# Two-jaw pneumatic parallel gripper

**Who needs it**
- Builders of small robot cells that pick, turn and place machined and moulded parts.
- They buy through dealers, who also repair and adapt the gripper.

**What it must do**
- Move each jaw 10 mm at 100 mm/s, up to 120 cycles a minute.
- Grip with 140 N per finger at 6 bar, 20 mm above the finger mount, equally on the outside or inside of a part.
- Carry a 0.7 kg part.
- Centre parts within a 0.1 mm band when new.
- Survive one jaw being blocked at 8 bar, and a 294 N pull on a finger mount, away from the body.

**Limits**
- Mass: 1.0 kg with fittings.
- Height: 60 mm from tool plate to top of finger mounts.
- Length 130 mm and width 80 mm, jaws open and fittings on.

**What it must fit**
- Tool plate 70 x 70 mm: four M5 screws on 54 x 20 mm, two 5 mm dowel holes 55 mm apart.
- Fingers: a key 18.5 mm wide and 2 mm high, running in the grip direction, and one M6 screw.
- Two 6 mm air tubes, with adjustable speed.
- Clamp-on magnetic switches for an undercut side groove 13 mm wide and 3 mm deep.

**Environment**
- Filtered air, 2 to 8 bar, possibly unoiled.
- 5 to 50 °C, with dust and small chips.

**Service**
- Dealers renew the air seals with hand tools, leaving the jaws in place.
- Dealers can fit another finger pattern without replacing guided parts.

**Business**
- 1,500 a year.
- Works cost at most €140.
- We have machining, grinding and assembly in house. Suppliers cover castings, sheet metal, plastics, profiles, forgings, gear cutting, heat treatment, coatings, seals and standard components.

---

Positions are measured from the midpoint between the piston axes: x across, y along the stroke, z up.

**1. Turn the grip target into piston thrust**

The guide wastes force because the finger pushes high above it. I allow about 190 N at each jaw to leave 140 N at the finger. Seals and piston guides may take a sixth, an estimate still to be tested. A 22 mm piston gives π/4 × 22² × 0.6 = 228 N at 6 bar, and 304 N at 8 bar.

The hardest case is a blocked jaw at 8 bar. Its own piston brings about 255 N after drag and the other piston adds as much, so it sees 510 N.

**2. Two pistons side by side, to stay under 60 mm**

- One piston for both jaws needs 456 N, so a 31.1 mm bore. That adds 9 mm to a 54 mm gripper and breaks the height limit.
- Two pistons end to end need another 51 mm of piston room. With the air fittings at one end, the gripper would be about 155 mm long, over the 130 mm limit.
- Two 22 mm bores, 32 mm apart, fit a body 64 x 36 x 57 mm.

Neither piston has a rod through its end, so the full area works in both directions. Inside and outside grips are equal.

**3. Let the jaw runners pass each other**

Each jaw has a 44 mm runner under one side, reaching beneath the other jaw's plate. The grip point is 41.6 mm above the guide and 16 mm sideways from the drive pin, a combined lever of 44.6 mm. With the guide forces at the ends of the 42 mm bearing and friction of 0.1, the finger gets 190 / (1 + 0.1 × 2 × 44.6 / 42) = 157 N. At friction 0.15 it gets 144 N.

A runner kept in its own half of the body could be only about 17 mm long, with 15 mm bearing. The same sum gives 119 N, which fails.

**4. Guide on plain rods, to hold the cost**

Miniature ball rails would run more freely, but four hardened 4 mm pins cost far less. They lie half in the body and half in the runners, 18 mm apart under each jaw. Choosing pins from grades 0.005 mm apart sets the play to 0.01 mm, and the next grade takes up wear.

A 294 N pull at the finger mount puts 294 × 22 / 18 = 359 N on the inner rod. Acting 32.3 mm from the runner's middle, it peaks at 359 / 42 × (1 + 6 × 32.3 / 42) = 48 N/mm, or 24 MPa over the groove's 2 mm depth. The pinion pocket interrupts the inner grooves at mid-length, which can raise the peak in the body by about half.

**5. Drive each jaw directly and use the pinion only for centring**

A 5 mm pin rises from each piston into its jaw. Its slot in the jaw is 0.6 mm longer across the stroke, so bore and guide need not line up exactly. Racks on both pistons mesh with an 18-tooth pinion of module 0.8. It carries load only when the jaws meet unequal resistance.

Two meshes at 0.03 mm, 0.015 mm of bush play counted twice and four pin fits at 0.01 mm add up to 0.13 mm. The part's centre can therefore wander over 0.065 mm.

**6. Follow 510 N through a blocked jaw**

- Drive pin: 510 × 6.3 / 12.2 = 263 MPa in bending; case-hardened 16MnCr5.
- Jaw runner just behind the plate (17.4 x 6.6 mm, less the rod grooves): 510 × 41.6 / 123 = 172 MPa in tilting; hardened 42CrMo4.
- Piston guide rings: 510 × 16.2 / 26.5 = 312 N each from tipping, or 312 / (22 × 2.4) = 5.9 MPa on carbon-filled PTFE.
- Pinion tooth: 255 / (9 × 0.8 × 0.31) = 114 MPa; hardened 42CrMo4.
- Pinion pin: 510 × 5.8 / 21 = 141 MPa; hardened 100Cr6.
- Rod grooves: 6 × 510 × 41.6 / 42² / 2 = 36 N/mm per rod, or 18 MPa, before the same allowance for the pocket.
- Adapter screws: 510 × 30 / 3.3 / 2 = 2.3 kN each for an inside grip, within an M5 screw's preload of about 7 kN in class 8.8.

**7. Keep the seals away from the openings**

The drive pins and pinion need openings in the bores. Each piston is therefore a steel rack with a sealed aluminium head screwed into each end. The seals come no nearer to mid-length than 10.3 mm, while the pin slots end at 8.25 mm. Carbon-filled PTFE rings guide the piston and suit unoiled air.

Polyurethane washers in the heads meet ribs in the caps and end the stroke. The drive pins are then still 0.75 mm from their slot ends.

**8. Bring both tubes to one end**

Each rear port feeds its own bore and, through a passage in the body, the front of the other bore. At 100 mm/s a bore takes 38 cm³/s, or 15 m/s through a 1.8 mm drilling.

Bought banjo regulators set the speed. Even both on one side, they would make the gripper 94 mm wide, so they stand on the rear cap. One branch points up and outward, 2.6 mm clear of the open jaw. The other points down behind the tool plate.

With no spring or lock, the grip would be lost with the air. Two bought pilot-operated check valves with hand vents therefore come in the box, one for each 6 mm tube, and the instructions call for both before a part is carried. They sit close to the gripper, fastened to the robot's wrist, so the gripper grows no larger. A tee in each tube, on the supply side of its valve, opens the other valve. Valves and tees add cost and may weigh 150 g together. None of them is in the model yet; they must be chosen before release.

The cap O-rings seal radially, so the joint does not depend on screw clamp if the plastic creeps. At 8 bar one bore pushes on each cap with 0.8 × 408 = 327 N.

**9. Cover the guide and make the finger mounts separate**

A 38 mm cover spans the gap between the jaws. Their inner ends stay 1.3 mm beneath it when open. The finger adapters sit on two dowels and two screws, so a dealer can change the pattern. A rebate lets them pass over the cover's edge.

Each piston carries a magnet 2.8 mm from the floor of the switch groove.

**Making 1,500 a year**

- **Body:** extruded 6063-T6, because bores, channels, passages and switch grooves all run lengthwise. It is then bored, broached, milled and hard anodised. In steel, its roughly 60 cm³ would take the gripper to about 1.1 kg.
- **Caps and cover:** injection moulded PA6-GF30, with thin ribbed walls and draft. Brass port threads are moulded into the rear cap.
- **Jaws:** milled, runners hardened, grooves ground straight through from the side.
- **Adapters:** milled mild steel, zinc plated.
- **Pistons, heads and pins:** turned. The piston is stainless 420, whose rack teeth can be hardened.
- **Pinion:** turned, hobbed, hardened, bore ground.
- **Bought:** rods, seals, guide rings, bumpers, magnets, bush, circlip, dowels, screws, plugs, regulators, check valves and tees.

**Assembly and service**

1. Press the ball plugs, pinion pin and locating pins into the body.
2. Slide in each piston with one head fitted. Screw in its drive pin through the slot, then fit the second head.
3. Hold both drive pins at the shut ends of their slots, slide in the pinion and fit its circlip.
4. Press the adapter dowels into the jaws on the bench. Nest the jaws, lower them onto the drive pins and push in the rods.
5. Fit caps, cover, adapters and regulators. Test leakage, stroke and force.

Before any work on fingers, jaws or seals, set down the part, shut off the air and open the hand vents of both check valves, or trapped air can drive the jaws. For new seals, take off the regulators, which cover two cap screws, then the caps, and unscrew the heads with a 4 mm key. The jaws stay in place.

**Check against the brief**

- Stroke: met, 10 mm per jaw.
- Speed and 120 cycles a minute: to be tested.
- Grip: 144 to 157 N calculated, the same at both ends of travel and in both directions. The margin may be only 4 N, or none if the guide forces act further in: 28 mm apart, friction of 0.15 leaves 190 / (1 + 0.15 × 2 × 44.6 / 28) = 129 N, a miss. Either the guide must be shown to stay near 0.1, or the bores must grow. Also to be tested with the check valves fitted, as their springs hold back some pressure.
- Payload: met by calculation at 6 bar. At friction 0.1 two fingers hold 28 N against a weight of 6.9 N. At 2 bar they hold only about 28 / 3 = 9.3 N, so how hard the robot may then accelerate must still be checked.
- Loss of air: only the air trapped by the check valves keeps the grip; there is no spring or lock. A falling part can hurt someone, so how long they hold against leakage is to be tested before release.
- Centring: the nominal plays take 0.065 of the 0.1 mm when new. Pinion run-out, tooth errors and fit tolerances must still be added, so not yet shown. A finger can also rock 0.05 mm sideways.
- Blocked jaw and 294 N pull: by calculation the drive pin has the highest bending stress, 263 MPa against a core yield near 600 MPa, and the rod grooves reach 24 × 1.5 = 36 MPa against the body's 170 MPa. The guide rings' limit must still come from their supplier; to be tested.
- Mass: met with the regulators, about 0.82 of 1.0 kg. Check valves and tees may make it 0.97 kg, but that is a guess until they are weighed.
- Height, length, width: met at 54, 114 and 71 mm, against 60, 130 and 80 mm.
- Tool plate, fingers, tubes, switch groove: met, with M5 on 54 x 20 mm, pins 55 mm apart, key slot 18.5 x 2 mm, M6, 6 mm push-ins and groove 13 x 3 mm. Switching distance is to be tested.
- Starting at 2 bar, the moulded caps at 8 bar, unoiled running, temperature and dirt: to be tested.
- Seal service and finger patterns: met.
- Cost: not costed, so the €140 is open until quotes are in. The extruded body, moulded caps and cover, and plain rods serve it.

Weak spots I accept:

- Play cannot be adjusted from outside.
- At the end of the stroke a piston guide ring passes 1.2 mm over the end of the pin slot. If running tests show wear there, the slot's edge must be rounded.
- Renewing the piston guide rings means removing jaws and pinion.
- One regulator hangs 9.6 mm below the mounting face, so a tool plate longer than specified could hit it.
- The finger key runs in the grip direction, so the M6 clamp alone holds the finger there. A blocked jaw needs 510 / 0.1 = 5.1 kN of its roughly 10 kN preload in class 8.8.

design.py (build123d, millimetres) builds the pieces and their assembly, and ends with product, the parts list, where each made piece names the folder of its shop programs. Its other words: bodies: what moves as one, the first standing still; joins: how the copies of a body hold; joints: a tree, each at 0 in the pose drawn; flexible: thin and springy; stops: copies that meet at the end of a range; loops: pins that close a linkage; couples: gears, screws, belts and cables; order: each copy with the way it comes from, and how far; show: about six seconds of the product at work; stands: false if it is held, hung or bolted down; mounted: what a wall, door or bench holds; along: threaded on before the wire is fixed; yearly: how many are made in a year; spec: the ratings, loads, sizes and flows of such a product; drives: what moves each axis; tools: tool points with their payload. Part 1 of 2:

FILE: design.py
"""Two-jaw pneumatic parallel gripper: two rack pistons, one pinion, rod-guided jaws."""
import math

from build123d import *


# Stroke
STROKE = 10  # each jaw
OPENING = 1  # each jaw's way from here to shut
PISTON_Y = STROKE / 2 - OPENING

# Body; heights are measured from the plane of the two bores
BODY_W, BODY_L = 64, 57
BODY_TOP, BODY_BASE = 20, -16
TOP_CHAMFER, BASE_CHAMFER, PROFILE_R = 2.5, 0.8, 0.4
SWITCH_W, SWITCH_DEPTH, SWITCH_LIP, SWITCH_UNDERCUT = 13, 3, 1.8, 0.5
BORE_X = 16
BORE_D = 22  # H7 after hard anodising and polishing
SEAT_D, SEAT_DEPTH = 22.8, 4.4  # mouth of a bore: it pilots the cap, takes its O-ring and lets the lip seal pass the air link
SEAT_LEAD, SEAT_LEAD_ANGLE, LEAD_ANGLE = 1, 20, 30  # lead-ins for the cap's O-ring and for the lip seal
CHANNEL_IN, CHANNEL_OUT, CHANNEL_FLOOR = 4, 22, 12.8
ROD_D, ROD_Z = 4, 16.4  # the body's grooves are H8 after hard anodising
ROD_END_PLAY = 0.5  # the rods, cut within 0.2, lie between the caps and never lift them
ROD_L = BODY_L - ROD_END_PLAY
POCKET_D, POCKET_FLOOR = 17, -5.5  # room for the pinion
AXLE_HOLE_D, AXLE_HOLE_DEPTH, KNOCK_OUT_D = 6, 9, 3  # H7, with a hole to drive the pin out
SLOT_W, SLOT_L = 5.6, STROKE + 6.5  # way of the drive pin; its ends are the datum for timing the racks
PASSAGE_D, PASSAGE_X, PASSAGE_Z = 3, 6, -11
PLUG_D, PLUG_SEAT_D, PLUG_SEAT_DEPTH = 3.5, 3.45, 3.8
LINK_D, LINK_Y = 1.8, 24.4  # slanted drillings from the bore ends to the passages
LINKS = [(1, 1, 1, 48, 25), (1, -1, -1, 48, 25), (-1, 1, -1, 17, 15), (-1, -1, 1, 4, 35)]  # end, bore, passage, degrees below level, slant
SCREW_X = 27
SCREW_Z = 11.5
CAP_SCREW_D, CAP_SCREW_L, CAP_THREAD = 4, 12, 11.5
MOUNT_D, MOUNT_X, MOUNT_Y, MOUNT_THREAD = 5, 27, 10, 6  # four M5 to the robot
STUD_D, STUD_X, STUD_OUT = 5, 27.5, 7
STUD_IN = 7
PRESS = 0.02  # interference of pressed pins
REAM_STOCK, REAM_ROOM = 0.2, 0.6  # a reamed hole is drilled so much smaller and deeper
EDGE = 0.3
AXIS_Z = 25.6  # above the lowest point, the collet of the regulator that points down

# End caps
CAP_T, CAP_WEB, RIM_W, RIB_W, RIB_ANGLE = 5.2, 2, 1.8, 1.8, 45
NOTCH_X, NOTCH_Z, HORN_X, HORN_LEAN = 19, 16.8, 23.5, 1
RING_D, HEAD_SEAT_D, HEAD_SEAT_Z = 10.6, 7.2, 1.7
HEAD_SEAT_L = 7.5  # oval across the cap, to take up the scatter of its shrinkage
CAP_HOLE_D = 4.5
BOSS_D, BOSS_H, BLIND_D = 14, 8.5, 5
BLIND_DEPTH = 6.5
FIELD_L, FIELD_W, FIELD_DEPTH, FIELD_ANGLE = 16, 5, 0.2, 38  # sunk field between the front bosses
PORT_D = 5.6  # air way under a port insert
PILOT_RING_D, PILOT_RING_H = 22.7, 1.5  # centres the cap in the bore's mouth and backs the O-ring
SPIGOT_D, SPIGOT_BORE, SPIGOT_H = 20.4, 17, 3.2  # O-ring 20 x 1.5, stretched 2% and squeezed 20%
STOP_W, STOP_R = 3, 3  # ribs that the bumpers meet
HORN_CORE_L, HORN_CORE_W, HORN_CORE_Z, HORN_CORE_DEPTH = 4.5, 1.8, 17.5, 2.8
BOSS_CORE_R, BOSS_CORE_W, BOSS_CORE_ARC, BOSS_CORE_DEPTH = 4.7, 1.5, 25, 5
DRAFT, RIB_DRAFT, CORNER_R, ROOT_R = 1, 2, 0.6, 0.5

# Port inserts, M5, moulded in: a sealing face, a waist against pulling out and a hexagon against turning
INSERT_L, INSERT_AF, INSERT_HEX_L = 7, 9, 3.5
INSERT_FACE_D, INSERT_FACE_T, INSERT_WAIST_D = 8.6, 1.2, 7

# Cover
COVER_W, COVER_L, COVER_H, COVER_SIDE, COVER_TOP_W = 59.5, 38, 9.5, 4.6, 50
TUNNEL_W, ROOF_T = 45.6, 1.1
ROOF_RIB_Y, ROOF_RIB_W, ROOF_RIB_H = 3.5, 0.9, 6  # between the heels of the shut jaws
COVER_SCREW_X, COVER_WELL_D = 26.75, 4.1
COVER_SCREW_D, COVER_SCREW_L, COVER_THREAD, COVER_HOLE_D, COVER_SEAT = 2, 8, 7, 2.3, 1.8
COVER_WALL, PEG_D, PEG_H, PEG_SEAT_D, PEG_SEAT_DEPTH = 1.5, 3.9, 0.8, 4.2, 1

# Jaws; lengths are measured from the drive pin
JAW_W, JAW_NOSE, JAW_TOP, JAW_GAP = 44.5, 42.4, 28, 0.3
JAW_HEEL = 12.5  # when open, each jaw lifts out past the other's runner
RUNNER_L, RUNNER_GAP = 44, 0.3
ROD_PLAY = 0.01  # across both rods of a jaw, set by choosing them from grades 0.005 apart
FLARE, FLARE_L, GROOVE_LIP_R = 0.05, 1, 0.2  # the grooves are eased at their ends and lips
PIN_FLOAT = 0.6  # the drive pin's slot in the runner is so much longer across the jaw
JAW_UNDER, JAW_CORNER_R = BODY_TOP + JAW_GAP, 0.5
RUNNER_X, RUNNER_W = (CHANNEL_IN + CHANNEL_OUT) / 2, CHANNEL_OUT - CHANNEL_IN - 2 * RUNNER_GAP
RUNNER_BASE, RUNNER_TOP = CHANNEL_FLOOR + RUNNER_GAP, BODY_TOP - RUNNER_GAP

# Finger adapters
ADAPTER_W, ADAPTER_L, ADAPTER_H, ADAPTER_Y, ADAPTER_CORNER_R = 44, 18, 10, 32.3, 0.6
KEY_W, KEY_DEPTH, FINGER_THREAD_D, FINGER_SINK_D = 18.5, 2, 6, 7
REBATE_W, REBATE_H = 2, 2.7
FIX_X, FIX_SCREW_Y, FIX_DOWEL_Y = 16.5, 3.7, -4.7
FIX_SCREW_D, FIX_WELL_D, FIX_WELL_DEPTH, DOWEL_D = 5, 9, 5.7, 4
FIX_SCREW_L, FIX_HOLE_D, DOWEL_L, DOWEL_IN, DOWEL_PLAY = 10, 5.3, 10, 5, 0.05

# Drive pins, screwed into the pistons; heights are measured from the shoulder
DRIVE_PIN_D, DRIVE_PIN_PLAY, DRIVE_PIN_L, DRIVE_PIN_FOOT = 5, 0.01, 20.5, -1
HEEL_D, HEEL_L, PIN_CHAMFER = 4.7, 0.8, 0.5
TIP_D, TIP_L, TIP_THREAD, TIP_UNDERCUT_D, TIP_UNDERCUT_W = 3, 4.8, 5.5, 2.3, 1
PIN_HEX_AF, PIN_HEX_DEPTH, PIN_HEX_DRILL, PIN_HEX_DRILL_DEPTH = 2.55, 2, 2.6, 2.6  # for a 2.5 mm key

# Pistons: a rack with a head screwed into each end, so that no seal has to cross the slots in the bore
PISTON_D, PISTON_L = 21.7, 30.6
GUIDE_ROOT_D, GUIDE_D, GUIDE_SEAT_W, GUIDE_W = 18.9, 21.98, 2.5, 2.4  # groove for 2.5 x 1.55 guide strip
RACK_FLAT_L = 24  # between the guide rings
PIN_LAND, PIN_LAND_W = 10.2, 8  # flat for the drive pin's hole
MAGNET_D, MAGNET_H, MAGNET_SEAT_D, MAGNET_FLOOR = 5, 2, 5.2, 8.2
PILOT_D, PILOT_DEPTH, STEM_THREAD = 8, 3.2, 6.8
GUIDE_Y = (RACK_FLAT_L + GUIDE_SEAT_W) / 2

# Piston heads; heights are measured from the face that bears on the rack
HEAD_T, HEAD_CHAMFER = 4, 0.6
PILOT_L, PILOT_PLAY, STEM_D, STEM_L, UNDERCUT_D, UNDERCUT_W = 3, 0.03, 5, 9.3, 3.8, 1.3
SEAL_ROOT_D, SEAL_GROOVE_W, SEAL_H = 16, 3, 2.55  # gland for a pneumatic lip seal 22 x 16 x 2.55
SEAL_LIP, SEAL_PRELOAD, SEAL_HEEL, SEAL_HEEL_GAP = 0.5, 0.25, 1.2, 0.15
BUMPER_D, BUMPER_BORE, BUMPER_H = 13, 5.3, 3
BUMPER_SEAT, BUMPER_ROOM_D, LIP_D, LIP_W = 2, 13.1, 12.4, 0.8  # the lip keeps the bumper in
HEX_AF, HEX_DEPTH, HEX_DRILL, HEX_DRILL_DEPTH = 4.05, 2.5, 4.1, 3.2  # for a 4 mm key
CAP_SEAL = (20, 1.5)  # O-ring, bore and cord
STOP_H = (BODY_L - STROKE - PISTON_L) / 2 - HEAD_T - (BUMPER_H - BUMPER_SEAT)

# Rack and pinion
MODULE, TEETH, PRESSURE_ANGLE, RACK_GAPS = 0.8, 18, 20, 9
BACKLASH = 0.03  # in each mesh, half from the rack and half from the pinion
PINION_W, PINION_BORE, TOOTH_CHAMFER = 9, 8, 0.5
BUSH_BORE, BUSH_FLANGE_D, BUSH_FLANGE_T = 6, 12, 1  # sized on a mandrel as it is pressed in
AXLE_L, AXLE_FOOT_D, JOURNAL_D, AXLE_LEAD = 22, 6.025, 5.985, 0.8
CLIP_GROOVE_D, CLIP_GROOVE_W, CLIP_PLAY = 5.7, 0.8, 0.2  # groove for DIN 471 6 x 0.7
PITCH_R = MODULE * TEETH / 2
RACK_PITCH_X = BORE_X - PITCH_R
CLIP_Z = AXLE_HOLE_DEPTH + BUSH_FLANGE_T + PINION_W + CLIP_PLAY

# Banjo flow regulators, M5 to 6 mm tube
BANJO_D, BANJO_L, WASHER_T = 11, 14, 0.4
BOLT_D, BOLT_ROUND, BOLT_HEX, BOLT_AF, HEX_RUN_OUT = 11.5, 7.2, 8, 10, 1
NEEDLE_D, NEEDLE_WELL_D, NEEDLE_WELL_DEPTH = 6.8, 8.2, 4
NECK_D, NECK_BLEND, SOCKET_D, SOCKET_FROM, SOCKET_TO = 7, 1, 12, 11, 25.5
COLLAR_D, COLLAR_H = 10.5, 1.2
COLLET_D, COLLET_FROM, COLLET_TO, TUBE_D = 11, 27, 29.5, 6
PORT_THREAD_D, PORT_THREAD_L, REGULATOR_BORE = 5, 5, 2.5
COLLET_STEM_D, COLLAR_SEAT_D, COLLAR_SEAT_L = 7.5, 9.5, 5
BRANCH_TURNS = (-139, -41)  # from upright, toward +x
NEEDLE_TURNS = (-35, -25)
BOLT_SEAT = BANJO_L + 2 * WASHER_T
BOLT_END = BOLT_SEAT + BOLT_ROUND + BOLT_HEX
BRANCH_Z = BOLT_SEAT / 2

ON_BASE = (Align.CENTER, Align.CENTER, Align.MIN)
HANGING = (Align.CENTER, Align.CENTER, Align.MAX)
SIDES = (1, -1)
CAP_SCREWS = [(x, z) for z in (SCREW_Z, -SCREW_Z) for x in (-SCREW_X, 0, SCREW_X)]
BORES = [(side * BORE_X, 0) for side in SIDES]
PASSAGES = [(side * PASSAGE_X, PASSAGE_Z) for side in SIDES]
RODS = [(side * x, ROD_Z) for side in SIDES for x in (CHANNEL_OUT, CHANNEL_IN)]
MOUNTS = [(a * MOUNT_X, b * MOUNT_Y) for a in SIDES for b in SIDES]
STUDS = [(side * STUD_X, 0) for side in SIDES]
COVER_SCREWS = [(side * COVER_SCREW_X, 0) for side in SIDES]
FIX_SCREWS = [(side * FIX_X, FIX_SCREW_Y) for side in SIDES]
FIX_DOWELS = [(side * FIX_X, FIX_DOWEL_Y) for side in SIDES]
PITCHES = {2: 0.4, 3: 0.5, 4: 0.7, 5: 0.8, 6: 1}


def tan(degrees):
    return math.tan(math.radians(degrees))


BOSS_ROOT_R = BOSS_D / 2 + (BOSS_H - CAP_T) * tan(RIB_DRAFT)
LEAD_IN = (SEAT_D - BORE_D) / 2 / tan(LEAD_ANGLE)


def mirrored(half):
    """A whole outline from its right half."""
    return half + [(-x, y) for x, y in reversed(half)]


def tap_drill_depth(d, thread):
    return thread + 1.6 * PITCHES[d]


def lead_in(d):
    """The chamfer at the mouth of a hole, from z = 0 downward."""
    with BuildPart() as mouth:
        Cone(d / 2 - EDGE, d / 2 + EDGE, 2 * EDGE, align=HANGING)
    return mouth.part


def drilled(d, depth, point=140):
    """A blind hole with its drill point, from z = 0 downward."""
    with BuildPart() as hole:
        with BuildSketch(Plane.XZ):
            Polygon((0, 0), (0, -depth - d / 2 / tan(point / 2)), (d / 2, -depth), (d / 2, 0), align=None)
        revolve(axis=Axis.Z)
    return hole.part


def tapped(d, thread):
    """A blind tapped hole and its core hole, from z = 0 downward."""
    with BuildPart() as hole:
        add(drilled(d - PITCHES[d], tap_drill_depth(d, thread)))
        Cylinder(d / 2, thread, align=HANGING)
    return hole.part


def reamed(d, depth):
    """A blind reamed hole with its lead-in and pilot hole, from z = 0 downward."""
    with BuildPart() as hole:
        add(drilled(round(d - REAM_STOCK, 1), depth + REAM_ROOM))
        Cylinder(d / 2, depth, align=HANGING)
        add(lead_in(d))
    return hole.part


def air_links():
    """Mouth, direction and length of each slanted drilling."""
    links = []
    for end, bore, passage, below, slant in LINKS:
        mouth = Vector(bore * (BORE_X - SEAT_D / 2 * math.cos(math.radians(below))), end * LINK_Y, -SEAT_D / 2 * math.sin(math.radians(below)))
        across = Vector(passage * PASSAGE_X - mouth.X, 0, PASSAGE_Z - mouth.Z)
        way = across + Vector(0, -end * across.length * tan(slant), 0)
        links.append((mouth, way.normalized(), way.length))
    return links


def body_section(stock=0):
    """The profile; the extrusion has stock on its top and in its bores, channels and grooves."""
    half, lip, top = BODY_W / 2, SWITCH_W / 2, BODY_TOP + stock
    inner, outer, floor = CHANNEL_IN + stock, CHANNEL_OUT - stock, CHANNEL_FLOOR + stock
    with BuildSketch() as section:
        Polygon(*mirrored([
            (half - BASE_CHAMFER, BODY_BASE), (half, BODY_BASE + BASE_CHAMFER),
            (half, -lip), (half - SWITCH_LIP, -lip), (half - SWITCH_DEPTH, -lip - SWITCH_UNDERCUT),
            (half - SWITCH_DEPTH, lip + SWITCH_UNDERCUT), (half - SWITCH_LIP, lip), (half, lip),
            (half, BODY_TOP - TOP_CHAMFER), (half - TOP_CHAMFER - stock, top),
            (outer, top), (outer, floor), (inner, floor), (inner, top)]), align=None)
        fillet(section.vertices().filter_by(lambda v: stock or v.Y < top), PROFILE_R)
        with Locations(*RODS):
            Circle(ROD_D / 2 - stock, mode=Mode.SUBTRACT)
        with Locations(*BORES):
            Circle(BORE_D / 2 - stock, mode=Mode.SUBTRACT)
        with Locations(*PASSAGES):
            Circle(PASSAGE_D / 2, mode=Mode.SUBTRACT)
    return section.sketch


def make_body():
    section = body_section()
    cap_hole, mount_hole = tapped(CAP_SCREW_D, CAP_THREAD), tapped(MOUNT_D, MOUNT_THREAD)
    cover_hole = tapped(COVER_SCREW_D, COVER_THREAD)
    stud_hole = reamed(STUD_D - PRESS, STUD_IN)
    links = [drilled(LINK_D, length + 3, 118).moved(Plane(mouth - way * 3, z_dir=-way).location) for mouth, way, length in air_links()]
    with BuildPart() as body:
        extrude(Plane.XZ * section, amount=BODY_L / 2, both=True)
        # Both ends: bore mouths with their two lead-ins, plug seats and cap threads
        for end in SIDES:
            with Locations(Plane((0, end * BODY_L / 2, 0), (-end, 0, 0), (0, end, 0))):
                with Locations(*BORES):
                    Cylinder(SEAT_D / 2, SEAT_DEPTH, align=HANGING, mode=Mode.SUBTRACT)
                    Cone(SEAT_D / 2, SEAT_D / 2 + SEAT_LEAD * tan(SEAT_LEAD_ANGLE), SEAT_LEAD, align=HANGING, mode=Mode.SUBTRACT)
                    with Locations((0, 0, -SEAT_DEPTH)):
                        Cone(BORE_D / 2, SEAT_D / 2, LEAD_IN, align=HANGING, mode=Mode.SUBTRACT)
                with Locations(*PASSAGES):
                    Cylinder(PLUG_SEAT_D / 2, PLUG_SEAT_DEPTH, align=HANGING, mode=Mode.SUBTRACT)
                    add(lead_in(PLUG_SEAT_D), mode=Mode.SUBTRACT)
                with Locations(*CAP_SCREWS):
                    add(cap_hole, mode=Mode.SUBTRACT)
        add(links, mode=Mode.SUBTRACT)
        # Top: pinion pocket, drive pin slots and cover fixing
        with BuildSketch(Plane.XY.offset(POCKET_FLOOR)):
            Circle(POCKET_D / 2)
        extrude(amount=BODY_TOP - POCKET_FLOOR, mode=Mode.SUBTRACT)
        with Locations((0, 0, BODY_TOP)):
            add(lead_in(POCKET_D), mode=Mode.SUBTRACT)
        with Locations((0, 0, POCKET_FLOOR)):
            Cylinder(AXLE_HOLE_D / 2, AXLE_HOLE_DEPTH - REAM_ROOM, align=HANGING, mode=Mode.SUBTRACT)
            CounterBoreHole(KNOCK_OUT_D / 2, (AXLE_HOLE_D - REAM_STOCK) / 2, AXLE_HOLE_DEPTH)
            add(lead_in(AXLE_HOLE_D), mode=Mode.SUBTRACT)
        with BuildSketch():
            with Locations(*BORES):
                SlotOverall(SLOT_L, SLOT_W, rotation=90)
        extrude(amount=CHANNEL_FLOOR, mode=Mode.SUBTRACT)
        with Locations(Plane.XY.offset(BODY_TOP)):
            with Locations(*COVER_SCREWS):
                Cylinder(PEG_SEAT_D / 2, PEG_SEAT_DEPTH, align=HANGING, mode=Mode.SUBTRACT)
                Cone(0, PEG_SEAT_D / 2 + EDGE, PEG_SEAT_D / 2 + EDGE, align=HANGING, mode=Mode.SUBTRACT)
                add(cover_hole, mode=Mode.SUBTRACT)
        # Base: mounting threads and locating pins
        with Locations(Plane((0, 0, BODY_BASE), (1, 0, 0), (0, 0, -1))):
            with Locations(*MOUNTS):
                add(mount_hole, mode=Mode.SUBTRACT)
            with Locations(*STUDS):
                add(stud_hole, mode=Mode.SUBTRACT)
    return body.part


def cap_outline():
    half = BODY_W / 2
    with BuildSketch() as outline:
        Polygon(*mirrored([
            (half - BASE_CHAMFER, BODY_BASE), (half, BODY_BASE + BASE_CHAMFER), (half, BODY_TOP - TOP_CHAMFER),
            (half - TOP_CHAMFER, BODY_TOP), (HORN_X, BODY_TOP), (NOTCH_X, NOTCH_Z)]), align=None)
        fillet(outline.vertices(), CORNER_R)
    return outline.sketch


def cap_pockets():
    """The hollows between rim, screw rings, bosses and ribs; the upper ones are open at the top."""
    inner, above = BODY_W / 2 - RIM_W, BODY_TOP + 3
    with BuildSketch() as plan:
        Polygon(*mirrored([(inner, BODY_BASE + RIM_W), (inner, SCREW_Z), (HORN_X + 0.7, SCREW_Z), (HORN_X + 0.7, above)]), align=None)
        with Locations(*CAP_SCREWS):
            Circle(RING_D / 2, mode=Mode.SUBTRACT)
        with Locations(*BORES):
            Circle(BOSS_ROOT_R, mode=Mode.SUBTRACT)
            for way in SIDES:
                Rectangle(2 * BORE_X + 2, RIB_W, rotation=way * RIB_ANGLE, mode=Mode.SUBTRACT)
    pockets = []
    for face in plan.faces():
        with BuildPart() as pocket:
            with BuildSketch(Plane.XY.offset(CAP_T)) as mouth:
                add(face)
                fillet(mouth.vertices(), CORNER_R + 0.1)
            extrude(amount=CAP_WEB - CAP_T, taper=RIB_DRAFT)
            fillet(pocket.faces().sort_by(Axis.Z)[0].edges(), ROOT_R)
        pockets.append(pocket.part)
    return pockets


def cap_blank():
    """What both caps share: inner face on z = 0, ribs and bosses toward +z."""
    outline, pockets = cap_outline(), cap_pockets()
    with BuildPart() as bevel:  # the horns lean back from the upper screw rings
        with BuildSketch(Plane.YZ):
            Polygon((SCREW_Z + 1, CAP_T), (BODY_TOP + 1, CAP_T - HORN_LEAN), (BODY_TOP + 1, CAP_T), align=None)
        extrude(amount=BODY_W, both=True)
        Box(2 * NOTCH_X, BODY_W, BODY_W, mode=Mode.SUBTRACT)
        with BuildSketch(Plane.XY.offset(CAP_T)):
            with Locations((SCREW_X, SCREW_Z), (-SCREW_X, SCREW_Z)):
                Circle(RING_D / 2 - 0.5)
        extrude(amount=-HORN_LEAN, taper=-RIB_DRAFT, mode=Mode.SUBTRACT)
    with BuildPart() as cap:
        extrude(outline, amount=CAP_T, taper=DRAFT / 2)
        add(pockets, mode=Mode.SUBTRACT)
        add(bevel.part, mode=Mode.SUBTRACT)
        with BuildSketch(Plane.XY.offset(CAP_T)):
            with Locations(*BORES):
                Circle(BOSS_ROOT_R)
        extrude(amount=BOSS_H - CAP_T, taper=RIB_DRAFT)
        fillet(cap.edges().group_by(Axis.Z)[-1], EDGE)
        with BuildSketch(Plane.XY.offset(HEAD_SEAT_Z)):
            with Locations(*CAP_SCREWS):
                SlotOverall(HEAD_SEAT_L, HEAD_SEAT_D)
        extrude(amount=CAP_T, taper=-DRAFT / 2, mode=Mode.SUBTRACT)
        with Locations(*CAP_SCREWS):
            Cylinder(CAP_HOLE_D / 2, CAP_T, align=ON_BASE, mode=Mode.SUBTRACT)
        with BuildSketch():
            with Locations((SCREW_X, HORN_CORE_Z), (-SCREW_X, HORN_CORE_Z)):
                SlotOverall(HORN_CORE_L, HORN_CORE_W)
        extrude(amount=HORN_CORE_DEPTH, taper=DRAFT, mode=Mode.SUBTRACT)
        # Inside: a pilot ring and a spigot for each seal, and four stop ribs with air ways between them
        with Locations(*BORES):
            Cylinder(PILOT_RING_D / 2, PILOT_RING_H, align=HANGING)
            Cylinder(SPIGOT_D / 2, SPIGOT_H, align=HANGING)
        chamfer(cap.edges().group_by(Axis.Z)[0], EDGE)
        with Locations(*BORES):
            Cone(SPIGOT_BORE / 2, SPIGOT_BORE / 2 - SPIGOT_H * tan(RIB_DRAFT), SPIGOT_H, align=HANGING, mode=Mode.SUBTRACT)
        with BuildSketch():
            with Locations(*BORES):
                with PolarLocations(STOP_R, 4, RIB_ANGLE):
                    Rectangle(SPIGOT_BORE / 2 + 0.5 - STOP_R, STOP_W, align=(Align.MIN, Align.CENTER))
        extrude(amount=-STOP_H, taper=RIB_DRAFT)
    return cap.part


def make_front_cap():
    blank = cap_blank()
    with BuildSketch() as core:
        with BuildLine() as arc:
            CenterArc((0, 0), BOSS_CORE_R, -BOSS_CORE_ARC / 2, BOSS_CORE_ARC)
        SlotArc(arc.edge(), BOSS_CORE_W)
    with BuildPart() as cap:
        add(blank)
        with BuildSketch():
            with Locations(*BORES):
                with PolarLocations(0, 4):
                    add(core.sketch)
        extrude(amount=BOSS_CORE_DEPTH, taper=DRAFT, mode=Mode.SUBTRACT)
        with BuildSketch(Plane.XY.offset(BOSS_H)):
            with Locations(*BORES):
                Circle(BLIND_D / 2)
        extrude(amount=-BLIND_DEPTH, taper=DRAFT, mode=Mode.SUBTRACT)
        with BuildSketch(Plane.XY.offset(CAP_WEB)):
            RectangleRounded(FIELD_L, FIELD_W, EDGE, rotation=FIELD_ANGLE)
        extrude(amount=-FIELD_DEPTH, mode=Mode.SUBTRACT)
    return cap.part


def insert_blank():
    """The outside of a port insert, from its sealing face on z = 0 downward."""
    with BuildPart() as blank:
        with BuildSketch(Plane.XY.offset(-INSERT_L)):
            RegularPolygon(INSERT_AF / 2, 6, major_radius=False)
        extrude(amount=INSERT_HEX_L)
        Cylinder(INSERT_WAIST_D / 2, INSERT_L, align=HANGING)
        Cylinder(INSERT_FACE_D / 2, INSERT_FACE_T, align=HANGING)
    return blank.part


def make_port_insert():
    blank = insert_blank()
    with BuildPart() as insert:
        add(blank)
        CounterSinkHole(PORT_THREAD_D / 2, PORT_THREAD_D / 2 + EDGE, counter_sink_angle=90)
    return insert.part


def make_rear_cap():
    blank, insert = cap_blank(), insert_blank()
    with BuildPart() as cap:
        add(blank)
        with Locations(Plane.XY.offset(BOSS_H)):
            with Locations(*BORES):
                add(insert, mode=Mode.SUBTRACT)
                Hole(PORT_D / 2, BOSS_H)
    return cap.part


def cover_gable(inset=0):
    """The cover's end view, or a line so far under its roof and shoulders."""
    slope = (COVER_H - COVER_SIDE) / ((COVER_W - COVER_TOP_W) / 2)
    top, side = COVER_TOP_W / 2 - inset * (math.hypot(1, slope) - 1) / slope, COVER_W / 2
    return mirrored([(side, -1), (side, COVER_H - inset - (side - top) * slope), (top, COVER_H - inset)])


def cover_hollows():
    """The tunnel for the jaws, with two ribs across its roof, and four pockets that core out the shoulders."""
    core_in, core_out = TUNNEL_W / 2 + COVER_WALL, COVER_W / 2 - COVER_WALL
    core_from, core_to = COVER_WELL_D / 2 + COVER_WALL, COVER_L / 2 - COVER_WALL
    with BuildPart() as hollows:
        with BuildSketch():
            with GridLocations(core_in + core_out, core_from + core_to, 2, 2):
                RectangleRounded(core_out - core_in, core_to - core_from, CORNER_R)
        extrude(amount=COVER_H, taper=DRAFT)
        with BuildSketch(Plane.XZ):
            Polygon(*cover_gable(COVER_WALL), align=None)
        extrude(amount=COVER_L, both=True, mode=Mode.INTERSECT)
        with BuildSketch(Plane.XZ) as tunnel:
            Trapezoid(TUNNEL_W, COVER_H - ROOF_T, 90 - DRAFT, align=(Align.CENTER, Align.MIN))
            fillet(tunnel.vertices().group_by(Axis.Y)[-1], ROOT_R)
        extrude(amount=2 * COVER_L, both=True)
        with BuildSketch(Plane.YZ):
            with Locations(*[(side * ROOF_RIB_Y, COVER_H - ROOF_T) for side in SIDES]):
                Trapezoid(ROOF_RIB_W, ROOF_RIB_H, 90 - DRAFT / 2, rotation=180, align=(Align.CENTER, Align.MIN))
        extrude(amount=TUNNEL_W / 2, both=True, mode=Mode.SUBTRACT)
    return hollows.part


def make_cover():
    hollows = cover_hollows()
    with BuildPart() as cover:
        with BuildSketch():
            RectangleRounded(COVER_W, COVER_L, CORNER_R)
        extrude(amount=COVER_H, taper=DRAFT)
        with BuildSketch(Plane.XZ) as roof:
            Polygon(*cover_gable(), align=None)
            fillet(roof.vertices().group_by(Axis.Y)[-1], CORNER_R)
        extrude(amount=COVER_L, both=True, mode=Mode.INTERSECT)
        add(hollows, mode=Mode.SUBTRACT)
        with Locations(*COVER_SCREWS):
            Cylinder(PEG_D / 2, PEG_H, align=HANGING)
            Cylinder(COVER_HOLE_D / 2, COVER_H, mode=Mode.SUBTRACT)
        with BuildSketch(Plane.XY.offset(COVER_SEAT)):
            with Locations(*COVER_SCREWS):
                Circle(COVER_WELL_D / 2)
        extrude(amount=COVER_H, taper=-DRAFT / 2, mode=Mode.SUBTRACT)
    return cover.part


def rod_groove():
    """The room for a rod along the runner, flared at both ends."""
    r, end = (ROD_D + ROD_PLAY) / 2, RUNNER_L / 2
    with BuildPart() as groove:
        with BuildSketch():
            Polygon((0, end), (0, -end), (r + FLARE, -end), (r, FLARE_L - end), (r, end - FLARE_L), (r + FLARE, end), align=None)
        revolve(axis=Axis.Y)
    return groove.part


def make_jaw():
    """Plate toward -y; the runner under its +x side reaches on beneath the other jaw."""
    dowel_hole, groove = reamed(DOWEL_D - PRESS, DOWEL_IN), rod_groove()
    with BuildPart() as waste:  # all round the plate, down to the runner's top
        with BuildSketch(Plane.XY.offset(RUNNER_TOP)):
            Rectangle(3 * JAW_W, 3 * JAW_NOSE)
            with Locations((0, -JAW_NOSE)):
                RectangleRounded(JAW_W, JAW_NOSE - JAW_HEEL, JAW_CORNER_R, align=(Align.CENTER, Align.MIN), mode=Mode.SUBTRACT)
        extrude(amount=JAW_TOP)
        fillet(waste.faces().sort_by(Axis.Z)[0].inner_wires()[0].edges(), ROOT_R)
    with BuildPart() as jaw:
        with Locations((0, 0, JAW_UNDER)):
            Box(2 * JAW_W, 2.5 * JAW_NOSE, JAW_TOP - JAW_UNDER, align=ON_BASE)
        with BuildSketch(Plane.XY.offset(RUNNER_BASE)):
            with Locations((RUNNER_X, 0)):
                RectangleRounded(RUNNER_W, RUNNER_L, JAW_CORNER_R)
        extrude(amount=JAW_UNDER - RUNNER_BASE)
        underside = jaw.faces().filter_by(Plane.XY).sort_by(Axis.Z)[1]
        fillet(underside.inner_wires()[0].edges(), ROOT_R)
        add(waste.part, mode=Mode.SUBTRACT)
        chamfer(jaw.edges().group_by(Axis.Z)[-1], EDGE)
        with Locations(*[(x, 0, z) for x, z in RODS[:2]]):
            add(groove, mode=Mode.SUBTRACT)
        lips = jaw.edges().filter_by(Axis.Y).filter_by_position(Axis.Z, ROD_Z - ROD_D / 2, ROD_Z + ROD_D / 2)
        fillet(lips.filter_by(lambda e: abs(abs(e.center().X - RUNNER_X) - RUNNER_W / 2) < 0.01), GROOVE_LIP_R)
        with BuildSketch(Plane.XY.offset(RUNNER_BASE)):
            with Locations((BORE_X, 0)):
                SlotOverall(DRIVE_PIN_D + PIN_FLOAT, DRIVE_PIN_D)
        extrude(amount=RUNNER_TOP - RUNNER_BASE, mode=Mode.SUBTRACT)
        chamfer(jaw.faces().sort_by(Axis.Z)[0].inner_wires()[0].edges(), EDGE)
        with Locations((0, -ADAPTER_Y, JAW_TOP)):
            with Locations(*FIX_SCREWS):
                CounterSinkHole(FIX_SCREW_D / 2, FIX_SCREW_D / 2 + EDGE, counter_sink_angle=90)
            with Locations(*FIX_DOWELS):
                add(dowel_hole, mode=Mode.SUBTRACT)
    return jaw.part


def make_adapter():
    """The rebate, toward +y, rides over the cover as the jaws shut."""
    with BuildPart() as adapter:
        with BuildSketch():
            RectangleRounded(ADAPTER_W, ADAPTER_L, ADAPTER_CORNER_R)
        extrude(amount=ADAPTER_H)
        chamfer(adapter.edges().group_by(Axis.Z)[-1] + adapter.edges().group_by(Axis.Z)[0], EDGE)
        with Locations((0, 0, ADAPTER_H)):
            Box(KEY_W, ADAPTER_L, KEY_DEPTH, align=HANGING, mode=Mode.SUBTRACT)
            with Locations(*FIX_SCREWS):
                CounterBoreHole(FIX_HOLE_D / 2, FIX_WELL_D / 2, FIX_WELL_DEPTH)
            with Locations(*FIX_DOWELS):
                Hole((DOWEL_D + DOWEL_PLAY) / 2)
        with Locations((0, 0, ADAPTER_H - KEY_DEPTH)):
            CounterSinkHole(FINGER_THREAD_D / 2, FINGER_SINK_D / 2, counter_sink_angle=90)
        with Locations(*FIX_DOWELS):
            Cone(DOWEL_D / 2 + EDGE, DOWEL_D / 2 - EDGE, 2 * EDGE, align=ON_BASE, mode=Mode.SUBTRACT)
        with Locations((0, ADAPTER_L / 2, 0)):
            Box(ADAPTER_W, REBATE_W, REBATE_H, align=(Align.CENTER, Align.MAX, Align.MIN), mode=Mode.SUBTRACT)
    return adapter.part


def make_piston():
    """Axis along y, rack toward -x, drive pin up, magnet toward the switch groove."""
    pitch, depth = math.pi * MODULE, 1.25 * MODULE
    gap = (pitch + BACKLASH) / 4
    stem_hole, tip_hole = tapped(STEM_D, STEM_THREAD), tapped(TIP_D, TIP_THREAD)
    with BuildPart() as piston:
        with BuildSketch() as profile:
            Rectangle(PISTON_D / 2, PISTON_L, align=(Align.MIN, Align.CENTER))
            chamfer(profile.vertices().group_by(Axis.X)[-1], EDGE / 2)
            with Locations(*[(GUIDE_ROOT_D / 2, end * GUIDE_Y) for end in SIDES]):
                Rectangle(PISTON_D, GUIDE_SEAT_W, align=(Align.MIN, Align.CENTER), mode=Mode.SUBTRACT)
        revolve(axis=Axis.Y)
        with BuildSketch():
            with Locations((-RACK_PITCH_X - MODULE, 0)):
                Rectangle(PISTON_D, RACK_FLAT_L, align=(Align.MAX, Align.CENTER))
            with Locations((-RACK_PITCH_X, 0)):
                with GridLocations(0, pitch, 1, RACK_GAPS):
                    root, tip = gap - depth * tan(PRESSURE_ANGLE), gap + depth * tan(PRESSURE_ANGLE)
                    Polygon((depth, -root), (depth, root), (-depth, tip), (-depth, -tip), align=None)
        extrude(amount=PISTON_D, both=True, mode=Mode.SUBTRACT)
        with Locations(*[Plane((0, end * PISTON_L / 2, 0), z_dir=(0, end, 0)) for end in SIDES]):
            Cylinder(PILOT_D / 2, PILOT_DEPTH, align=HANGING, mode=Mode.SUBTRACT)
            add(lead_in(PILOT_D), mode=Mode.SUBTRACT)
            with Locations((0, 0, -PILOT_DEPTH)):
                add(stem_hole, mode=Mode.SUBTRACT)
        with Locations((0, 0, PIN_LAND)):
            Box(PISTON_D, PIN_LAND_W, PISTON_D, align=ON_BASE, mode=Mode.SUBTRACT)
            Cylinder((DRIVE_PIN_D - REAM_STOCK) / 2, PIN_LAND - DRIVE_PIN_FOOT, align=HANGING, mode=Mode.SUBTRACT)
            Cylinder(DRIVE_PIN_D / 2, PIN_LAND - DRIVE_PIN_FOOT - REAM_ROOM, align=HANGING, mode=Mode.SUBTRACT)
            add(lead_in(DRIVE_PIN_D), mode=Mode.SUBTRACT)
        with Locations((0, 0, DRIVE_PIN_FOOT)):
            add(tip_hole, mode=Mode.SUBTRACT)
        with BuildSketch(Plane.YZ.offset(MAGNET_FLOOR)):
            Circle(MAGNET_SEAT_D / 2)
        extrude(amount=PISTON_D, mode=Mode.SUBTRACT)
    return piston.part


def make_piston_head():
    """Threaded stem toward -z, bumper seat and key socket toward +z; the rack's end face closes the seal's groove."""
    key_hole, floor = drilled(HEX_DRILL, HEX_DRILL_DEPTH), HEAD_T - BUMPER_SEAT
    with BuildPart() as head:
        with BuildSketch(Plane.XZ) as profile:
            Rectangle(STEM_D / 2, STEM_L, align=(Align.MIN, Align.MAX))
            chamfer(profile.vertices().group_by(Axis.Y)[0].sort_by(Axis.X)[-1], HEAD_CHAMFER)
            Rectangle((PILOT_D - PILOT_PLAY) / 2, PILOT_L, align=(Align.MIN, Align.MAX))
            chamfer(profile.vertices().group_by(Axis.X)[-1].sort_by(Axis.Y)[0], EDGE)
            Rectangle(SEAL_ROOT_D / 2, HEAD_T, align=(Align.MIN, Align.MIN))
            chamfer(profile.vertices().group_by(Axis.X)[-1].sort_by(Axis.Y)[0], EDGE)
            with Locations((0, SEAL_GROOVE_W)):
                Rectangle(PISTON_D / 2, HEAD_T - SEAL_GROOVE_W, align=(Align.MIN, Align.MIN))
            chamfer(profile.vertices().group_by(Axis.X)[-1], EDGE)
            with Locations((UNDERCUT_D / 2, -PILOT_L)):
                Rectangle(STEM_D, UNDERCUT_W, align=(Align.MIN, Align.MAX), mode=Mode.SUBTRACT)
            with Locations((0, floor)):
                Rectangle(LIP_D / 2, BUMPER_SEAT, align=(Align.MIN, Align.MIN), mode=Mode.SUBTRACT)
                Rectangle(BUMPER_ROOM_D / 2, BUMPER_SEAT - LIP_W, align=(Align.MIN, Align.MIN), mode=Mode.SUBTRACT)
        revolve(axis=Axis.Z)
        with Locations((0, 0, HEAD_T)):
            add(lead_in(LIP_D), mode=Mode.SUBTRACT)
        with Locations((0, 0, floor)):
            add(key_hole, mode=Mode.SUBTRACT)
            add(lead_in(HEX_DRILL), mode=Mode.SUBTRACT)
        with BuildSketch(Plane.XY.offset(floor)):
            RegularPolygon(HEX_AF / 2, 6, major_radius=False)
        extrude(amount=-HEX_DEPTH, mode=Mode.SUBTRACT)
    return head.part


def make_drive_pin():
    """Threaded tip toward -z, key socket toward +z."""
    key_hole, shank = drilled(PIN_HEX_DRILL, PIN_HEX_DRILL_DEPTH), DRIVE_PIN_D - DRIVE_PIN_PLAY
    with BuildPart() as pin:
        with BuildSketch(Plane.XZ) as profile:
            Polygon((0, 0), (HEEL_D / 2, 0), (HEEL_D / 2, HEEL_L), (shank / 2, HEEL_L + (shank - HEEL_D) / 2 / tan(LEAD_ANGLE)),
                    (shank / 2, DRIVE_PIN_L), (0, DRIVE_PIN_L), align=None)
            chamfer(profile.vertices().group_by(Axis.Y)[-1].sort_by(Axis.X)[-1], PIN_CHAMFER)
            Rectangle(TIP_D / 2, TIP_L, align=(Align.MIN, Align.MAX))
            chamfer(profile.vertices().group_by(Axis.Y)[0].sort_by(Axis.X)[-1], PIN_CHAMFER)
            with Locations((TIP_UNDERCUT_D / 2, 0)):
                Rectangle(TIP_D, TIP_UNDERCUT_W, align=(Align.MIN, Align.MAX), mode=Mode.SUBTRACT)
        revolve(axis=Axis.Z)
        with Locations((0, 0, DRIVE_PIN_L)):
            add(key_hole, mode=Mode.SUBTRACT)
            add(lead_in(PIN_HEX_DRILL), mode=Mode.SUBTRACT)
        with BuildSketch(Plane.XY.offset(DRIVE_PIN_L)):
            RegularPolygon(PIN_HEX_AF / 2, 6, major_radius=False)
        extrude(amount=-PIN_HEX_DEPTH, mode=Mode.SUBTRACT)
    return pin.part


def make_pinion():
    base_r = PITCH_R * math.cos(math.radians(PRESSURE_ANGLE))
    tip_r, root_r = PITCH_R + MODULE, PITCH_R - 1.25 * MODULE

    def involute(r):
        angle = math.acos(base_r / r)
        return math.tan(angle) - angle

    def flank(r, side):
        angle = (math.pi * MODULE - BACKLASH) / (4 * PITCH_R) + involute(PITCH_R) - involute(max(r, base_r))
        return r * math.cos(angle), side * r * math.sin(angle)

    radii = [base_r + (tip_r - base_r) * (k / 5) ** 1.5 for k in range(6)]
    with BuildSketch() as tooth:
        with BuildLine():
            for side in SIDES:
                Spline(*[flank(r, side) for r in radii])
            ThreePointArc(flank(tip_r, 1), (tip_r, 0), flank(tip_r, -1))
            Polyline(flank(base_r, 1), flank(root_r - 0.5, 1), flank(root_r - 0.5, -1), flank(base_r, -1))
        make_face()
    with BuildPart() as pinion:
        with BuildSketch():
            Circle(root_r)
            with PolarLocations(0, TEETH):
                add(tooth.sketch)
            Circle(PINION_BORE / 2, mode=Mode.SUBTRACT)
        extrude(amount=PINION_W)
        with BuildSketch(Plane.XZ) as blank:  # chamfered, so that the teeth find the racks
            with Locations((PINION_BORE / 2 - 1, 0)):
                Rectangle(tip_r + 1.1 - PINION_BORE / 2, PINION_W, align=(Align.MIN, Align.MIN))
            chamfer(blank.vertices().group_by(Axis.X)[-1], TOOTH_CHAMFER + 0.1)
        revolve(axis=Axis.Z, mode=Mode.INTERSECT)
        with Locations(Plane.XY.offset(PINION_W), Plane.YX):
            add(lead_in(PINION_BORE), mode=Mode.SUBTRACT)
    return pinion.part


def make_pinion_pin():
    with BuildPart() as pin:
        with BuildSketch(Plane.XZ):
            foot, journal = AXLE_FOOT_D / 2, JOURNAL_D / 2
            Polygon((0, 0), (foot - AXLE_LEAD * tan(LEAD_ANGLE), 0), (foot, AXLE_LEAD), (foot, AXLE_HOLE_DEPTH - EDGE), (journal, AXLE_HOLE_DEPTH - EDGE),
                    (journal, AXLE_L - AXLE_LEAD), (journal - AXLE_LEAD * tan(LEAD_ANGLE), AXLE_L), (0, AXLE_L), align=None)
        revolve(axis=Axis.Z)
        with BuildSketch(Plane.XY.offset(CLIP_Z)):
            Circle(AXLE_HOLE_D)
            Circle(CLIP_GROOVE_D / 2, mode=Mode.SUBTRACT)
        extrude(amount=CLIP_GROOVE_W, mode=Mode.SUBTRACT)
    return pin.part


# Bought parts

def socket_screw(d, length):
    head_d, key = {2: (3.8, 1.5), 4: (7, 3), 5: (8.5, 4)}[d]
    with BuildPart() as screw:
        Cylinder(head_d / 2, d, align=ON_BASE)
        fillet(screw.edges().group_by(Axis.Z)[-1], d / 10)
        Cylinder(d / 2, length, align=HANGING)
        chamfer(screw.edges().group_by(Axis.Z)[0], 0.12 * d)
        with BuildSketch(Plane.XY.offset(d)):
            RegularPolygon(key / 2, 6, major_radius=False)
        extrude(amount=-0.55 * d, mode=Mode.SUBTRACT)
    return screw.part


def dowel(d, length):
    with BuildPart() as pin:
        Cylinder(d / 2, length, align=ON_BASE)
        chamfer(pin.edges().filter_by(GeomType.CIRCLE), d / 10)
    return pin.part


def o_ring(bore, cord):
    with BuildPart() as seal:
        Torus((bore + cord) / 2, cord / 2)
    return seal.part


def make_piston_seal():
    """Lip seal, heel on z = 0, its lips as they stand before fitting."""
    root, wall = SEAL_ROOT_D / 2, BORE_D / 2
    middle, inner, outer = (root + wall) / 2, root - SEAL_PRELOAD, wall + SEAL_PRELOAD
    with BuildPart() as seal:
        with BuildSketch(Plane.XZ):
            Polygon((root + SEAL_HEEL_GAP, 0), (wall - SEAL_HEEL_GAP, 0), (wall - SEAL_HEEL_GAP, SEAL_HEEL), (outer, SEAL_H - EDGE), (outer - SEAL_LIP, SEAL_H),
                    (middle + SEAL_LIP, SEAL_HEEL), (middle - SEAL_LIP, SEAL_HEEL),
                    (inner + SEAL_LIP, SEAL_H), (inner, SEAL_H - EDGE), (root + SEAL_HEEL_GAP, SEAL_HEEL), align=None)
        revolve(axis=Axis.Z)
    return seal.part


def make_locating_pin():
    with BuildPart() as pin:
        Cylinder(STUD_D / 2, STUD_OUT + STUD_IN, align=ON_BASE)
        fillet(pin.edges().group_by(Axis.Z)[0], 1.6)
        chamfer(pin.edges().group_by(Axis.Z)[-1], EDGE)
    return pin.part


def make_guide_ring():
    with BuildPart() as ring:
        Cylinder(GUIDE_D / 2, GUIDE_W)
        Hole(GUIDE_ROOT_D / 2)
        Box(GUIDE_D, 1, GUIDE_W, align=(Align.MIN, Align.CENTER, Align.CENTER), mode=Mode.SUBTRACT)
    return ring.part


def make_bumper():
    with BuildPart() as bumper:
        Cylinder(BUMPER_D / 2, BUMPER_H, align=ON_BASE)
        Hole(BUMPER_BORE / 2)
    return bumper.part


def make_magnet():
    with BuildPart() as magnet:
        Cylinder(MAGNET_D / 2, MAGNET_H, align=ON_BASE)
        chamfer(magnet.edges().filter_by(GeomType.CIRCLE), 0.15)
    return magnet.part


def make_ball_plug():
    with BuildPart() as ball:
        Sphere(PLUG_D / 2)
    return ball.part


def make_bush():
    with BuildPart() as bush:
        Cylinder(BUSH_FLANGE_D / 2, BUSH_FLANGE_T, align=ON_BASE)
        Cylinder(PINION_BORE / 2 + PRESS, BUSH_FLANGE_T + PINION_W, align=ON_BASE)
        chamfer(bush.edges().group_by(Axis.Z)[-1], EDGE)
        Hole(BUSH_BORE / 2)
    return bush.part


def make_clip():
    """Circlip DIN 471 6 x 0.7, seated."""
    bore = CLIP_GROOVE_D / 2
    with BuildPart() as clip:
        with BuildSketch():
            with Locations((-0.3, 0)):
                Circle(bore + 1)
            with Locations((bore, 0)):
                RectangleRounded(2.7, 5, 0.8, align=(Align.MIN, Align.CENTER))
            Circle(bore, mode=Mode.SUBTRACT)
            Rectangle(2 * CLIP_GROOVE_D, 0.6, align=(Align.MIN, Align.CENTER), mode=Mode.SUBTRACT)
            with Locations(*[(bore + 1.5, side * 1.4) for side in SIDES]):
                Circle(0.6, mode=Mode.SUBTRACT)
        extrude(amount=0.7)
    return clip.part


# The regulators' check valves and tube grips are left out

def make_regulator_bolt():
    with BuildPart() as bolt:
        with BuildSketch(Plane.XZ) as profile:
            Polygon((0, -PORT_THREAD_L), (PORT_THREAD_D / 2, -PORT_THREAD_L), (PORT_THREAD_D / 2, BOLT_SEAT),
                    (BOLT_D / 2, BOLT_SEAT), (BOLT_D / 2, BOLT_END), (0, BOLT_END), align=None)
            chamfer(profile.vertices().group_by(Axis.X)[-1].sort_by(Axis.Y)[-1], 0.7)
        revolve(axis=Axis.Z)
        with BuildSketch(Plane.YZ):
            flat, start = BOLT_AF / 2, BOLT_END - BOLT_HEX
            Polygon((flat, BOLT_END), (flat, start), (BOLT_D / 2, start - HEX_RUN_OUT), (BOLT_D / 2, BOLT_END), align=None)
        cut = extrude(amount=BOLT_D, both=True, mode=Mode.PRIVATE)
        with PolarLocations(0, 6):
            add(cut, mode=Mode.SUBTRACT)
        with Locations((0, 0, BOLT_END)):
            CounterBoreHole(REGULATOR_BORE / 2, NEEDLE_WELL_D / 2, NEEDLE_WELL_DEPTH)
        with Locations((0, 0, BRANCH_Z)):
            Cylinder(REGULATOR_BORE / 2 - 0.25, BOLT_D, rotation=(90, 0, 0), mode=Mode.SUBTRACT)
    return bolt.part


def make_regulator_washer():
    with BuildPart() as washer:
        Cylinder(BANJO_D / 2 - 0.5, WASHER_T, align=ON_BASE)
        Hole(PORT_THREAD_D / 2)
    return washer.part


def make_regulator_needle():
    with BuildPart() as needle:
        with BuildSketch(Plane.XZ):
            seat, top = BOLT_END - NEEDLE_WELL_DEPTH, BOLT_END - 0.6
            Polygon((0, BRANCH_Z + 0.5), (0.3, BRANCH_Z + 0.5), (REGULATOR_BORE / 2, BRANCH_Z + 5), (REGULATOR_BORE / 2, seat),
                    (NEEDLE_D / 2, seat), (NEEDLE_D / 2, top - EDGE), (NEEDLE_D / 2 - EDGE, top), (0, top), align=None)
        revolve(axis=Axis.Z)
        with Locations((0, 0, top)):
            Box(1.1, NEEDLE_D + 1, 1.4, align=HANGING, mode=Mode.SUBTRACT)
    return needle.part


def make_regulator_ring():
    """Banjo ring about z, with its push-in branch along +y."""
    with BuildPart() as ring:
        with Locations((0, 0, BRANCH_Z)):
            Cylinder(BANJO_D / 2, BANJO_L)
        with BuildSketch(Plane.XY.offset(BRANCH_Z)):
            Polygon((0, 0), (NECK_D / 2, 0), (NECK_D / 2, SOCKET_FROM - 1.5), (SOCKET_D / 2, SOCKET_FROM),
                    (SOCKET_D / 2, SOCKET_TO - 0.5), (SOCKET_D / 2 - 0.5, SOCKET_TO), (0, SOCKET_TO), align=None)
        revolve(axis=Axis((0, 0, BRANCH_Z), (0, 1, 0)))
        fillet(ring.edges().filter_by(GeomType.BSPLINE), NECK_BLEND)
        with Locations((0, 0, BRANCH_Z)):
            Cylinder(PORT_THREAD_D / 2 + 0.025, BANJO_L, mode=Mode.SUBTRACT)
            Cylinder(BANJO_D / 2 - 1.5, BANJO_L / 2, mode=Mode.SUBTRACT)
        with Locations(Plane((0, SOCKET_TO, BRANCH_Z), z_dir=(0, 1, 0))):
            Cylinder(NECK_D / 2 - 1.5, SOCKET_TO, align=HANGING, mode=Mode.SUBTRACT)
            Cylinder(TUBE_D / 2, SOCKET_TO - SOCKET_FROM - 1, align=HANGING, mode=Mode.SUBTRACT)
            Cylinder(COLLAR_SEAT_D / 2, COLLAR_SEAT_L, align=HANGING, mode=Mode.SUBTRACT)
    return ring.part


def make_regulator_collar():
    """The bush in the branch's mouth that guides the collet."""
    with BuildPart() as collar:
        with Locations(Plane((0, SOCKET_TO, BRANCH_Z), z_dir=(0, 1, 0))):
            Cylinder(COLLAR_SEAT_D / 2, COLLAR_SEAT_L, align=HANGING)
            Cylinder(COLLAR_D / 2, COLLAR_H, align=ON_BASE)
            Cylinder(COLLET_STEM_D / 2, 2 * COLLAR_SEAT_L, mode=Mode.SUBTRACT)
    return collar.part


def make_regulator_collet():
    with BuildPart() as collet:
        with BuildSketch(Plane.XY.offset(BRANCH_Z)) as profile:
            Polygon((TUBE_D / 2, SOCKET_TO - COLLAR_SEAT_L), (COLLET_STEM_D / 2, SOCKET_TO - COLLAR_SEAT_L), (COLLET_STEM_D / 2, COLLET_FROM),
                    (COLLET_D / 2, COLLET_FROM), (COLLET_D / 2, COLLET_TO), (TUBE_D / 2, COLLET_TO), align=None)
            fillet(profile.vertices().group_by(Axis.Y)[-1], 0.7)
        revolve(axis=Axis((0, 0, BRANCH_Z), (0, 1, 0)))
    return collet.part

if __name__ == "__main__":
    centre = Location((0, 0, AXIS_Z))
    halves = [centre, centre * Rot(0, 0, 180)]  # the gripper repeats itself by a half turn
    ends = [half * Location((0, -BODY_L / 2, 0), (90, 0, 0)) for half in halves]
    jaws = [half * Location((0, PISTON_Y, 0)) for half in halves]
    pistons = [jaw * Location((BORE_X, 0, 0)) for jaw in jaws]
    piston_ends = [piston * Rot(end * 90, 0, 0) * Location((0, 0, PISTON_L / 2)) for piston in pistons for end in SIDES]
    adapters = [jaw * Location((0, -ADAPTER_Y, JAW_TOP)) for jaw in jaws]
    top = centre * Location((0, 0, BODY_TOP))
    axle = centre * Location((0, 0, POCKET_FLOOR - AXLE_HOLE_DEPTH))
    wheel = centre * Location((0, 0, POCKET_FLOOR), (0, 0, math.degrees(PISTON_Y / PITCH_R)))
    ports = [ends[1] * Location((-x, 0, BOSS_H)) for x, _ in BORES]

    jaw, adapter, piston, head = make_jaw(), make_adapter(), make_piston(), make_piston_head()
    cap_screw, cover_screw = socket_screw(CAP_SCREW_D, CAP_SCREW_L), socket_screw(COVER_SCREW_D, COVER_SCREW_L)
    adapter_screw, adapter_dowel = socket_screw(FIX_SCREW_D, FIX_SCREW_L), dowel(DOWEL_D, DOWEL_L)
    rod, drive_pin, locating_pin = dowel(ROD_D, ROD_L), make_drive_pin(), make_locating_pin()
    piston_seal, cap_seal = make_piston_seal(), o_ring(*CAP_SEAL)
    guide_ring, bumper, magnet, ball = make_guide_ring(), make_bumper(), make_magnet(), make_ball_plug()
    insert, washer, collar = make_port_insert(), make_regulator_washer(), make_regulator_collar()
    bolt, needle, ring, collet = make_regulator_bolt(), make_regulator_needle(), make_regulator_ring(), make_regulator_collet()

    assembly = Compound(children=[
        centre * make_body(),  # Body-1
        ends[0] * make_front_cap(),  # Front cap-1
        ends[1] * make_rear_cap(),  # Rear cap-1
        top * make_cover(),  # Cover-1
        *[place * jaw for place in jaws],  # Jaw
        *[place * adapter for place in adapters],  # Adapter
        *[place * piston for place in pistons],  # Piston
        *[place * head for place in piston_ends],  # Piston head
        wheel * Location((0, 0, BUSH_FLANGE_T)) * make_pinion(),  # Pinion-1
        wheel * make_bush(),  # Pinion bush-1
        axle * make_pinion_pin(),  # Pinion pin-1
        axle * Location((0, 0, CLIP_Z)) * make_clip(),  # Pinion clip-1
        *[centre * Location((x, ROD_L / 2, z), (90, 0, 0)) * rod for x, z in RODS],  # Guide rod
        *[place * Location((0, 0, DRIVE_PIN_FOOT)) * drive_pin for place in pistons],  # Drive pin
        *[place * piston_seal for place in piston_ends],  # Piston seal
        *[place * Location((0, 0, GUIDE_Y - PISTON_L / 2)) * guide_ring for place in piston_ends],  # Guide ring
        *[place * Location((0, 0, HEAD_T - BUMPER_SEAT)) * bumper for place in piston_ends],  # Bumper
        *[place * Location((MAGNET_FLOOR, 0, 0), (0, 90, 0)) * magnet for place in pistons],  # Magnet
        *[end * Location((x, y, -PILOT_RING_H - CAP_SEAL[1] / 2)) * cap_seal for end in ends for x, y in BORES],  # Cap seal
        *[end * Location((x, y, PLUG_D / 2 - PLUG_SEAT_DEPTH)) * ball for end in ends for x, y in PASSAGES],  # Ball plug
        *[end * Location((x, y, HEAD_SEAT_Z)) * cap_screw for end in ends for x, y in CAP_SCREWS],  # Cap screw
        *[top * Location((x, y, COVER_SEAT)) * cover_screw for x, y in COVER_SCREWS],  # Cover screw
        *[place * Location((x, y, ADAPTER_H - FIX_WELL_DEPTH)) * adapter_screw for place in adapters for x, y in FIX_SCREWS],  # Adapter screw
        *[place * Location((x, y, -DOWEL_IN)) * adapter_dowel for place in adapters for x, y in FIX_DOWELS],  # Adapter dowel
        *[centre * Location((x, y, BODY_BASE - STUD_OUT)) * locating_pin for x, y in STUDS],  # Locating pin
        *[port * insert for port in ports],  # Port insert
        *[port * bolt for port in ports],  # Regulator bolt
        *[port * Rot(0, 0, turn) * needle for port, turn in zip(ports, NEEDLE_TURNS)],  # Regulator needle
        *[port * Rot(0, 0, turn) * ring for port, turn in zip(ports, BRANCH_TURNS)],  # Regulator ring
        *[port * Rot(0, 0, turn) * collar for port, turn in zip(ports, BRANCH_TURNS)],  # Regulator collar
        *[port * Rot(0, 0, turn) * collet for port, turn in zip(ports, BRANCH_TURNS)],  # Regulator collet
        *[port * Location((0, 0, z)) * washer for port in ports for z in (0, BOLT_SEAT - WASHER_T)],  # Regulator washer
    ])


def copies(name, *numbers):
    return [f"{name}-{n}" for n in numbers]


RED = "#b02a22 plastic"
REGULATOR = "banjo flow regulator M5, push-in 6 mm"
JAW_RANGE = [-OPENING, STROKE - OPENING]
RATED_BAR, PEAK_BAR = 6, 8
THRUST_N = round(math.pi / 4 * BORE_D ** 2 * RATED_BAR / 10)
RATED_N, PEAK_N = 190, 255  # at a drive pin
GRIP_N = 140  # each finger at 6 bar, 20 mm above its adapter
UP, DOWN, FRONT, REAR = [0, 0, 1], [0, 0, -1], [0, -1, 0], [0, 1, 0]
HEAD_WAYS = {1: FRONT, 2: REAR, 3: REAR, 4: FRONT}
PAIRS = {1: (1, 2), 2: (3, 4)}


def head_steps(k):
    """A head gets its seal and bumper on the bench."""
    way = HEAD_WAYS[k]
    return [
        {"group": f"head {k}", "steps": [
            {"put": [f"Piston head-{k}"]},
            {"put": [f"Piston seal-{k}"], "from": [-v for v in way], "travel": 15},
            {"put": [f"Bumper-{k}"], "from": way, "travel": 10}]},
        {"put": [f"@head {k}"], "from": way, "travel": 30}]


def piston_steps(n):
    """Built on the bench and slid in with one head on; the other head is screwed on in the far mouth, where its lip is free until the last turn."""
    leading, trailing = PAIRS[n]
    return [
        {"group": f"piston {n}", "steps": [
            {"put": [f"Piston-{n}"]},
            {"put": [f"Magnet-{n}"], "from": [SIDES[n - 1], 0, 0], "travel": 10},
            *[{"put": [f"Guide ring-{k}"], "from": HEAD_WAYS[k], "travel": 10} for k in PAIRS[n]],
            *head_steps(trailing)]},
        {"put": [f"@piston {n}"], "from": HEAD_WAYS[trailing], "travel": 55},
        {"put": [f"Drive pin-{n}"], "from": UP, "travel": 40},
        *head_steps(leading)]


def jaw_steps(n):
    """The dowels are pressed in on the bench, with the plate on an anvil, so that the press never loads the guide."""
    return {"group": f"dowelled jaw {n}", "steps": [
        {"put": [f"Jaw-{n}"]},
        {"put": copies("Adapter dowel", *PAIRS[n]), "from": UP, "travel": 12}]}


def thread(male, d, start, end):
    return {"male": male, "d": d, "pitch": PITCHES[d], "from": start, "to": end}


def regulator_steps(n):
    turn = math.radians(BRANCH_TURNS[n - 1])
    return {"group": f"regulator {n}", "steps": [
        {"put": [f"Regulator bolt-{n}"]},
        {"put": [f"Regulator needle-{n}"], "from": REAR, "travel": 30},
        {"put": [f"Regulator washer-{2 * n}"], "from": FRONT, "travel": 25},
        {"put": [f"Regulator ring-{n}"], "from": FRONT, "travel": 25},
        *[{"put": [f"Regulator {part}-{n}"], "from": [math.sin(turn), 0, math.cos(turn)], "travel": 10} for part in ("collar", "collet")],
        {"put": [f"Regulator washer-{2 * n - 1}"], "from": FRONT, "travel": 10}]}


def air_way(n):
    """From a regulator's tube socket, through the rear end of its bore, to the front end of the other bore."""
    turn, x = math.radians(BRANCH_TURNS[n - 1]), SIDES[n - 1] * BORE_X
    socket = [x + SOCKET_TO * math.sin(turn), BODY_L / 2 + BOSS_H + BRANCH_Z, AXIS_Z + SOCKET_TO * math.cos(turn)]
    return {"of": "air", "bar": PEAK_BAR, "in": socket, "out": [-x, STOP_H / 2 - BODY_L / 2, AXIS_Z], "bore": 1.5}


def jaw_body(n):
    return [f"Jaw-{n}", f"Adapter-{n}", *copies("Adapter screw", *PAIRS[n]), *copies("Adapter dowel", *PAIRS[n])]


def piston_body(n):
    return [f"Piston-{n}", f"Drive pin-{n}", f"Magnet-{n}", *[copy for name in ("Piston head", "Piston seal", "Guide ring", "Bumper") for copy in copies(name, *PAIRS[n])]]
